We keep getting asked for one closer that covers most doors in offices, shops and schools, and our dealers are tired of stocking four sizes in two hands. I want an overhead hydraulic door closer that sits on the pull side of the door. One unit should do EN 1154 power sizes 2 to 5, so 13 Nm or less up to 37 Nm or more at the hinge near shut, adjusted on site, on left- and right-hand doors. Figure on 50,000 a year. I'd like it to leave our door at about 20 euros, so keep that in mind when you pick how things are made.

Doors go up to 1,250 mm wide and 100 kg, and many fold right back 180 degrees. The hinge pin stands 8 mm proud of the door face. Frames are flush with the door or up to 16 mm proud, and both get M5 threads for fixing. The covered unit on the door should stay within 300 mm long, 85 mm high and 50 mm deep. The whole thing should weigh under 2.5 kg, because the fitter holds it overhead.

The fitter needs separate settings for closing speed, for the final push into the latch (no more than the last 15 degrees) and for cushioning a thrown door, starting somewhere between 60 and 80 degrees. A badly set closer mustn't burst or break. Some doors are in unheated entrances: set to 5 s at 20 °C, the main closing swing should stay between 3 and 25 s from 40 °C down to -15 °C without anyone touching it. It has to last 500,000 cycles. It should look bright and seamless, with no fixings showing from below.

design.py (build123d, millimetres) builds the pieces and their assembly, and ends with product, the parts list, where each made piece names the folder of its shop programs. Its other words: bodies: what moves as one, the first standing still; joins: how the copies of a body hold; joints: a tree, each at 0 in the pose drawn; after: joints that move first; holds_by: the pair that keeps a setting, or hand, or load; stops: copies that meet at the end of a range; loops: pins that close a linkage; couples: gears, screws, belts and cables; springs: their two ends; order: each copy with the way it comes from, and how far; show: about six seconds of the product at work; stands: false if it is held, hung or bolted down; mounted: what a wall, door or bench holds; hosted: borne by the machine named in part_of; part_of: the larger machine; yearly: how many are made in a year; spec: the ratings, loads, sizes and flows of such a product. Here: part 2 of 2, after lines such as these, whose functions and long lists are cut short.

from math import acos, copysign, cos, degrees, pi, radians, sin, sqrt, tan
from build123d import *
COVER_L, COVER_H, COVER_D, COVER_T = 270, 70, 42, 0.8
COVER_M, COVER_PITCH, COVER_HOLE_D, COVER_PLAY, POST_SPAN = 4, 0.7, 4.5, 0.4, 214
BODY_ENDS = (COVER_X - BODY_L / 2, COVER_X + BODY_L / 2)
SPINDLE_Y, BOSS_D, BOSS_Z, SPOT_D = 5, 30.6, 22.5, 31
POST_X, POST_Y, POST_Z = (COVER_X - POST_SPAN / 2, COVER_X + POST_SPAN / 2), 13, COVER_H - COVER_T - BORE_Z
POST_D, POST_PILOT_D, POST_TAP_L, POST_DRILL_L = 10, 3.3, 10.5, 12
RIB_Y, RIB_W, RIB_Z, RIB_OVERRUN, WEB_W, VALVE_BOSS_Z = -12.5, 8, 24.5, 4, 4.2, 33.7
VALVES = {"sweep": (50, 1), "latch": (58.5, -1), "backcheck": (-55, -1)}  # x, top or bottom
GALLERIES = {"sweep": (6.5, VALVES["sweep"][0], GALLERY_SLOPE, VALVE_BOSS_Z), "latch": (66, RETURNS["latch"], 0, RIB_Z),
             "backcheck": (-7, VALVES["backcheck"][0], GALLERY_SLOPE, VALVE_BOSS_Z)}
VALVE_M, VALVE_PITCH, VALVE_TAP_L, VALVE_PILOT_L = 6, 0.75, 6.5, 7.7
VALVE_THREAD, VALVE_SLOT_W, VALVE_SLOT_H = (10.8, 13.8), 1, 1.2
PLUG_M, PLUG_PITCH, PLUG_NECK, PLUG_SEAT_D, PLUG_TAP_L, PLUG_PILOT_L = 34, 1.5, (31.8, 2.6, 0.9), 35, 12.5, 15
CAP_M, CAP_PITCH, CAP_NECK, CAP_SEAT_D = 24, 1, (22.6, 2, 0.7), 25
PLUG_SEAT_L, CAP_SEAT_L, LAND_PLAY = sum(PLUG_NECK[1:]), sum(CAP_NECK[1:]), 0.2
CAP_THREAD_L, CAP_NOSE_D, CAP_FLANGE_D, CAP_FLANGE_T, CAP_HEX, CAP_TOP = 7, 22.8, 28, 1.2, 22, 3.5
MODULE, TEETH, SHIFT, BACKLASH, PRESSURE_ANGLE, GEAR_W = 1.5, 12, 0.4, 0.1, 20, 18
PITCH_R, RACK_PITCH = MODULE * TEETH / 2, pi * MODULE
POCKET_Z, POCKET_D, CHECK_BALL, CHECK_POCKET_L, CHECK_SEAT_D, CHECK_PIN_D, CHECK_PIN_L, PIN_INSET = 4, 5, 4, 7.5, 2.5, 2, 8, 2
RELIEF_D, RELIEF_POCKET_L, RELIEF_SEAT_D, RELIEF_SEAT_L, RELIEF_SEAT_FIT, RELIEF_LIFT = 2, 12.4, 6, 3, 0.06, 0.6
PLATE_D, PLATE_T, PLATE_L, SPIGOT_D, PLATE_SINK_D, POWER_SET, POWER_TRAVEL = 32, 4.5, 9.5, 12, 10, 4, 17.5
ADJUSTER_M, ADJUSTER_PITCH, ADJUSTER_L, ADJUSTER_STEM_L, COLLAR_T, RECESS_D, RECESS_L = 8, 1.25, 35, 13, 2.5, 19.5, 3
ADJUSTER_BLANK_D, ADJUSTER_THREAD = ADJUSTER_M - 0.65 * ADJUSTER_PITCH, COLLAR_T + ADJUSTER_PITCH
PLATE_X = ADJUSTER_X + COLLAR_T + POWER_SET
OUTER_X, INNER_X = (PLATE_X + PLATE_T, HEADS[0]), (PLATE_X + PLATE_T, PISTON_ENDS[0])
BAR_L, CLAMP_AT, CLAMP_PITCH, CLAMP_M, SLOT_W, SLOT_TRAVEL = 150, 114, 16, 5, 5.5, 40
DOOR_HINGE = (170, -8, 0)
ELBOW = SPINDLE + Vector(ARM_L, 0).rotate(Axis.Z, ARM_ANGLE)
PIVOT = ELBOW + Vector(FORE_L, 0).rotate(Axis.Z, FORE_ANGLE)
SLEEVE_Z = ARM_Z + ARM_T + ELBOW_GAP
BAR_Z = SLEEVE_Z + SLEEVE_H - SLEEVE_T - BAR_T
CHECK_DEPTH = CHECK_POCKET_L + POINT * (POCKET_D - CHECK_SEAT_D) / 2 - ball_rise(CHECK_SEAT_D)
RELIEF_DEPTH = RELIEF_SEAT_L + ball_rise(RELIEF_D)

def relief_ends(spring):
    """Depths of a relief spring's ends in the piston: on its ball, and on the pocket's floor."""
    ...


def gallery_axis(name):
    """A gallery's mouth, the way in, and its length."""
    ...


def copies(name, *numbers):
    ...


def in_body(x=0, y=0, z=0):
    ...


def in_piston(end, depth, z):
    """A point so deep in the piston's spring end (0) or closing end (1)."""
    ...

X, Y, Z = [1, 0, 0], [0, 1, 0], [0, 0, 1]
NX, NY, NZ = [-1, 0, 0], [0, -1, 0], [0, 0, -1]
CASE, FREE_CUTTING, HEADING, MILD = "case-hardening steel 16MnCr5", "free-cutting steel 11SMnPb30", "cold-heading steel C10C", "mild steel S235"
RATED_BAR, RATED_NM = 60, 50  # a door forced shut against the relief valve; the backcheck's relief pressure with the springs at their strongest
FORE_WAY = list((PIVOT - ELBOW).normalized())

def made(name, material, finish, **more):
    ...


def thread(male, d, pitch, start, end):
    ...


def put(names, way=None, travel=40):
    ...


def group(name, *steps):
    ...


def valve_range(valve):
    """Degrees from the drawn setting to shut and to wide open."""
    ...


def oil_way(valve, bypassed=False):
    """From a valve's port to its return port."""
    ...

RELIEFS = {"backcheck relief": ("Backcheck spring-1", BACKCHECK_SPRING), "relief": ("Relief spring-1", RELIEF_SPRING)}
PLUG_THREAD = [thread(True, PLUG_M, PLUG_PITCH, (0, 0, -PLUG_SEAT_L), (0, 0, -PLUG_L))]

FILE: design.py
BODY_THREADS = [
    *[thread(False, COVER_M, COVER_PITCH, (x, POST_Y, side * POST_Z), (x, POST_Y, side * (POST_Z - POST_TAP_L))) for x in POST_X for side in (1, -1)],
    *[thread(False, PLUG_M, PLUG_PITCH, (x + way * PLUG_SEAT_L, 0, 0), (x + way * PLUG_TAP_L, 0, 0)) for x, way in zip(BODY_ENDS, (1, -1))],
    *[thread(False, CAP_M, CAP_PITCH, (0, SPINDLE_Y, side * (BOSS_Z - CAP_SEAT_L)), (0, SPINDLE_Y, side * GEAR_W / 2)) for side in (1, -1)],
    *[thread(False, VALVE_M, VALVE_PITCH, (x, RIB_Y, side * VALVE_BOSS_Z), (x, RIB_Y, side * (VALVE_BOSS_Z - VALVE_TAP_L))) for x, side in VALVES.values()]]

product = {
    "name": "Overhead door closer",
    "yearly": 50000,
    "part_of": "hinged door",
    "stands": False,
    "mounted": ["Bracket-1", "Body-1", *copies("Body screw", 1, 2, 3, 4)],
    "pieces": {
        **made("Cover", "steel DC01", "chrome"),
        **made("Cover blank", "rubber EPDM", "grey rubber"),
        **made("Body", "aluminium A380", "aluminium", threads=BODY_THREADS, set=True),  # once machined it goes out to be vacuum impregnated with resin
        **made("Valve", "brass C360", "brass", threads=[thread(True, VALVE_M, VALVE_PITCH, (0, 0, VALVE_THREAD[0]), (0, 0, VALVE_THREAD[1]))]),
        **made("Needle", "acetal (POM)", "white plastic"),
        **made("Piston", "steel C45", "steel"),
        **made("Relief seat", "brass C360", "brass"),
        **made("Relief spring", "spring steel", "steel"),
        **made("Backcheck spring", "spring steel", "steel"),
        **made("Pinion", CASE, "steel"),
        **made("Thrust washer", "spring steel", "steel"),
        **made("Bearing cap", FREE_CUTTING, "blackened steel", threads=[thread(True, CAP_M, CAP_PITCH, (0, 0, -CAP_SEAT_L), (0, 0, -CAP_THREAD_L))]),
        **made("End plug", FREE_CUTTING, "blackened steel", threads=PLUG_THREAD),
        **made("Spring plug", FREE_CUTTING, "blackened steel", threads=PLUG_THREAD),
        **made("Adjuster screw", "bolt steel 23MnB4", "blackened steel", threads=[thread(True, ADJUSTER_M, ADJUSTER_PITCH, (0, 0, ADJUSTER_THREAD), (0, 0, ADJUSTER_L))]),

        **made("Adjuster plate", "sintered steel", "steel", threads=[thread(False, ADJUSTER_M, ADJUSTER_PITCH, (0, 0, 0), (0, 0, PLATE_L))]),
        **made("Outer spring", "spring steel", "steel"),
        **made("Inner spring", "spring steel", "steel"),
        **made("Hub", CASE, "chrome"),
        **made("Main arm", MILD, "chrome"),
        **made("Elbow pin", HEADING, "chrome", set=True),
        **made("Elbow eye", "stainless steel 304", "chrome"),
        **made("Sleeve", MILD, "chrome"),
        **made("Forearm bar", MILD, "chrome"),
        **made("Pivot bush", "sintered steel", "steel"),
        **made("Bracket", "steel DC01", "chrome"),
        **made("Bracket pin", HEADING, "chrome", set=True),
        "Body screw": {"bought": "ISO7045 M5x12", "hosted": True},
        "Bracket screw": {"bought": "ISO7045 M5x12", "finish": "chrome", "hosted": True},
        "Cover screw": {"bought": "ISO7045 M4x10", "finish": "chrome"},
        "Arm screw": {"bought": "ISO10642 M6x35", "finish": "chrome"},  # with a locking patch
        "Clamp screw": {"bought": "ISO7380 M5x6", "finish": "chrome"},  # class 10.9
        "Clamp washer": {"bought": "DIN6798 A serrated lock washer M5", "material": "spring steel", "finish": "zinc steel", "grams": 0.3},
        "Elbow washer": {"bought": "ISO7089 M4"},
        "Elbow bush": {"bought": "wrapped bronze plain bush 6 x 8 x 5", "material": "phosphor bronze", "finish": "bronze", "grams": 1},
        "Needle bearing": {"bought": "drawn-cup needle bearing HK1210", "material": "bearing steel 100Cr6", "finish": "steel", "grams": 5},
        "Stop pin": {"bought": "ISO8752 spring pin 3 x 10", "material": "spring steel", "finish": "blackened steel", "grams": 0.3},
        "Keeper clip": {"bought": "DIN6799 10"},
        "Check pin": {"bought": "ISO8752 spring pin 2 x 8", "material": "spring steel", "finish": "blackened steel", "grams": 0.1},
        "Check ball": {"bought": "BALL 4"},
        "Relief ball": {"bought": "BALL 4"},
        "Port ball": {"bought": "BALL 3"},
        "Gallery ball": {"bought": "BALL 4"},
        "Valve seal": {"bought": "ORING 3x1", "material": "rubber NBR"},
        "Shaft seal": {"bought": "ORING 12x2.5", "material": "rubber NBR"},
        "Cap seal": {"bought": "ORING 22x1.5", "material": "rubber NBR"},
        "Plug seal": {"bought": "ORING 31x2", "material": "rubber NBR"},
    },
    "bodies": {
        "frame": ["Bracket-1", "Bracket pin-1", *copies("Bracket screw", 1, 2)],
        "closer": ["Body-1", "Cover-1", "Cover blank-1", "End plug-1", "Spring plug-1", "Outer spring-1", "Inner spring-1",
                   *[c for name in ("Cover screw", "Bearing cap", "Needle bearing", "Cap seal", "Plug seal") for c in copies(name, 1, 2)],
                   *[c for name in ("Gallery ball", "Thrust washer", "Shaft seal") for c in copies(name, 1, 2, 3)],
                   *[c for name in ("Body screw", "Port ball") for c in copies(name, 1, 2, 3, 4)]],
        "arm": ["Pinion-1", "Hub-1", "Main arm-1", "Arm screw-1", "Elbow pin-1", "Elbow washer-1"],
        "forearm": ["Elbow eye-1", "Elbow bush-1", "Sleeve-1"],
        "bar": ["Forearm bar-1", *[c for name in ("Clamp screw", "Clamp washer", "Pivot bush") for c in copies(name, 1, 2)]],
        "piston": ["Piston-1", *copies("Check pin", 1, 2), *copies("Relief seat", 1, 2), "Backcheck spring-1", "Relief spring-1"],
        **{name + " ball": [f"Relief ball-{n}"] for n, name in enumerate(RELIEFS, 1)},
        **{f"check ball {n}": [f"Check ball-{n}"] for n in (1, 2)},
        "adjuster": ["Adjuster screw-1", "Stop pin-1", "Keeper clip-1"],
        "plate": ["Adjuster plate-1"],
        **{name + " valve": [f"Valve-{n}", f"Needle-{n}", f"Valve seal-{n}"] for n, name in enumerate(VALVES, 1)},
    },
    "joins": [
        ["Cover blank-1", "Cover-1", "press"],
        *[[f"Needle-{n}", f"Valve-{n}", "overmould"] for n in (1, 2, 3)],
        *[[c, "Body-1", "press"] for c in copies("Port ball", 1, 2, 3, 4) + copies("Gallery ball", 1, 2, 3)],
        *[[f"Needle bearing-{n}", f"Bearing cap-{n}", "press"] for n in (1, 2)],
        *[[c, "Piston-1", "press"] for c in copies("Check pin", 1, 2) + copies("Relief seat", 1, 2)],
        *[[c, "Forearm bar-1", "press"] for c in copies("Pivot bush", 1, 2)],
        ["Stop pin-1", "Adjuster screw-1", "press"],  # the spring pins are 0.4 larger when free, and drawn as fitted
        ["Elbow bush-1", "Elbow eye-1", "press"],
        ["Hub-1", "Main arm-1", "weld"],  # ring projection weld, with a tempering pulse
        ["Elbow pin-1", "Main arm-1", "weld"],  # ring projection weld
        ["Elbow eye-1", "Sleeve-1", "weld"],  # TIG, polished flush
        ["Elbow pin-1", "Elbow washer-1", "stake"],
        ["Bracket pin-1", "Bracket-1", "stake"],
    ],
    "joints": [
        # The hinge is the door's own: door and frame are not drawn, and the door's stop ends the swing
        {"name": "door", "type": "hinge", "on": "frame", "moves": "closer", "at": list(DOOR_HINGE), "axis": Z, "range": [0, 180], "hosted": True, "after": {"length": 0}},
        {"name": "spindle", "type": "hinge", "on": "closer", "moves": "arm", "at": in_body(0, SPINDLE_Y), "axis": NZ, "range": [-16, 214.5]},
        {"name": "elbow", "type": "hinge", "on": "arm", "moves": "forearm", "at": [ELBOW.X, ELBOW.Y, SLEEVE_Z], "axis": Z, "range": [-3, 91.5]},
        # The length is set at fitting with the clamp screws slack; the other moves hold it at 0, as the tight screws do
        {"name": "length", "type": "slide", "on": "forearm", "moves": "bar", "at": [PIVOT.X, PIVOT.Y, BAR_Z], "axis": FORE_WAY,
         "range": [-SLOT_TRAVEL / 2, SLOT_TRAVEL / 2], "holds_by": ["Clamp washer-1", "Sleeve-1"], "after": {"door": 0}},
        {"name": "piston", "type": "slide", "on": "closer", "moves": "piston", "at": in_body(), "axis": NX},
        *[{"name": f"check {end + 1}", "type": "slide", "on": "piston", "moves": f"check ball {end + 1}", "at": in_piston(end, CHECK_DEPTH, -POCKET_Z),
           "axis": (NX, X)[end], "range": [0, CHECK_DEPTH - PIN_INSET - (CHECK_PIN_D + CHECK_BALL) / 2], "holds_by": "load"} for end in (0, 1)],
        *[{"name": name, "type": "slide", "on": "piston", "moves": name + " ball", "at": in_piston(end, RELIEF_DEPTH, POCKET_Z), "axis": (X, NX)[end],
           "range": [0, RELIEF_LIFT], "holds_by": "load"} for end, name in enumerate(RELIEFS)],
        # The thread locks itself under the springs' load
        {"name": "power", "type": "hinge", "on": "closer", "moves": "adjuster", "at": in_body(PLATE_X), "axis": NX,
         "range": [360 * -POWER_SET / ADJUSTER_PITCH, 360 * (POWER_TRAVEL - POWER_SET) / ADJUSTER_PITCH]},
        {"name": "plate", "type": "slide", "on": "closer", "moves": "plate", "at": in_body(PLATE_X), "axis": X},
        *[{"name": name, "type": "screw", "on": "closer", "moves": name + " valve", "at": in_body(x, RIB_Y, side * VALVE_BOSS_Z), "axis": [0, 0, side],
           "pitch": VALVE_PITCH, "range": valve_range(name), "holds_by": [f"Valve seal-{n}", "Body-1"]}
          for n, (name, (x, side)) in enumerate(VALVES.items(), 1)],
    ],
    "stops": [{"joint": name, "at": valve_range(name)[1], "between": [f"Valve-{n}", "Body-1"]} for n, name in enumerate(VALVES, 1)],
    "loops": [{"between": ["bar", "frame"], "at": [PIVOT.X, PIVOT.Y, BAR_Z], "axis": Z}],
    "couples": [
        {"follows": "piston", "drive": "spindle", "ratio": radians(PITCH_R), "between": ["Piston-1", "Pinion-1"]},
        {"follows": "plate", "drive": "power", "ratio": ADJUSTER_PITCH / 360, "between": ["Adjuster plate-1", "Adjuster screw-1"]},
    ],
    "springs": [
        *[{"copy": c, "from": ["plate", in_body(a)], "to": ["piston", in_body(b)]} for c, (a, b) in (("Outer spring-1", OUTER_X), ("Inner spring-1", INNER_X))],
        *[{"copy": c, "from": ["piston", in_piston(end, relief_ends(spring)[1], POCKET_Z)], "to": [name + " ball", in_piston(end, relief_ends(spring)[0], POCKET_Z)]}
          for end, (name, (c, spring)) in enumerate(RELIEFS.items())],
    ],
    "order": [
        put("Body-1"),
        put("Port ball-1", Z), put(copies("Port ball", 2, 3, 4), NZ),
        *[put(f"Gallery ball-{n}", list(-gallery_axis(name)[1]), 100) for n, name in enumerate(GALLERIES, 1)],
        group("piston", put("Piston-1"), put("Check ball-1", NX), put("Check ball-2", X), put(copies("Check pin", 1, 2), NZ),
              put("Backcheck spring-1", NX), put("Relief ball-1", NX), put("Relief seat-1", NX),
              put("Relief spring-1", X), put("Relief ball-2", X), put("Relief seat-2", X)),
        put("@piston", X, 120),
        put("Pinion-1", Z, 70), put("Thrust washer-1", Z), put("Thrust washer-2", NZ),
        *[step for n, way, back in ((1, Z, NZ), (2, NZ, Z)) for step in (
            group(f"cap {n}", put(f"Bearing cap-{n}"), put(f"Shaft seal-{n}", back), put(f"Needle bearing-{n}", back), put(f"Cap seal-{n}", back)),
            put(f"@cap {n}", way))],
        group("end plug", put("End plug-1"), put("Plug seal-1", NX)), put("@end plug", X),
        put("Outer spring-1", NX, 160), put("Inner spring-1", NX, 160),
        group("adjuster", put("Spring plug-1"), put("Plug seal-2", X), put("Shaft seal-3", X), put("Thrust washer-3", X),
              put("Adjuster screw-1", X), put("Keeper clip-1", NZ, 20), put("Adjuster plate-1", X), put("Stop pin-1", NZ, 12)),
        put("@adjuster", NX, 50),
        # Here the body is filled under vacuum, to 98%, through the valve bores; with the valves in it is staked and leak tested. The oil is no piece
        *[step for n, (name, (x, side)) in enumerate(VALVES.items(), 1) for step in (
            group(name, put(f"Valve-{n}"), put(f"Needle-{n}", [0, 0, -side]), put(f"Valve seal-{n}", [0, 0, -side])), put("@" + name, [0, 0, side]))],
        put(copies("Body screw", 1, 2, 3, 4), NY, 50),
        group("sleeve", put("Sleeve-1"), put("Elbow eye-1", [-v for v in FORE_WAY]), put("Elbow bush-1", Z)),
        group("arms", put("Main arm-1"), put("Hub-1", NZ), put("Elbow pin-1", Z), put("@sleeve", Z), put("Elbow washer-1", Z)),
        put("@arms", Z), put("Arm screw-1", Z, 50),
        group("bar", put("Forearm bar-1"), put("Pivot bush-1", Z), put("Pivot bush-2", NZ), put("Bracket-1", Y), put("Bracket pin-1", NZ)),
        put("@bar", FORE_WAY, 100), put(copies("Clamp washer", 1, 2), Z), put(copies("Clamp screw", 1, 2), Z), put(copies("Bracket screw", 1, 2), NY),
        group("cover", put("Cover-1"), put("Cover blank-1", Y)), put("@cover", NY, 50), put(copies("Cover screw", 1, 2), Z),
    ],
    "spec": {
        "size": [COVER_L, None, None],
        "work": [{"drive": "door", "by": "arm", "out": "piston", "travel": 33.5}],
        "loads": [{"in": "Body-1", "bar": RATED_BAR}, {"joint": "spindle", "newton_metres": RATED_NM}],
        "flows": [oil_way("sweep"), oil_way("latch"), oil_way("backcheck", bypassed=True)],
    },
    "show": [{"move": {"door": 100, "length": 0}, "seconds": 2}, {"move": {"door": 10, "length": 0}, "seconds": 3}, {"move": {"door": 0, "length": 0}, "seconds": 1}],
}
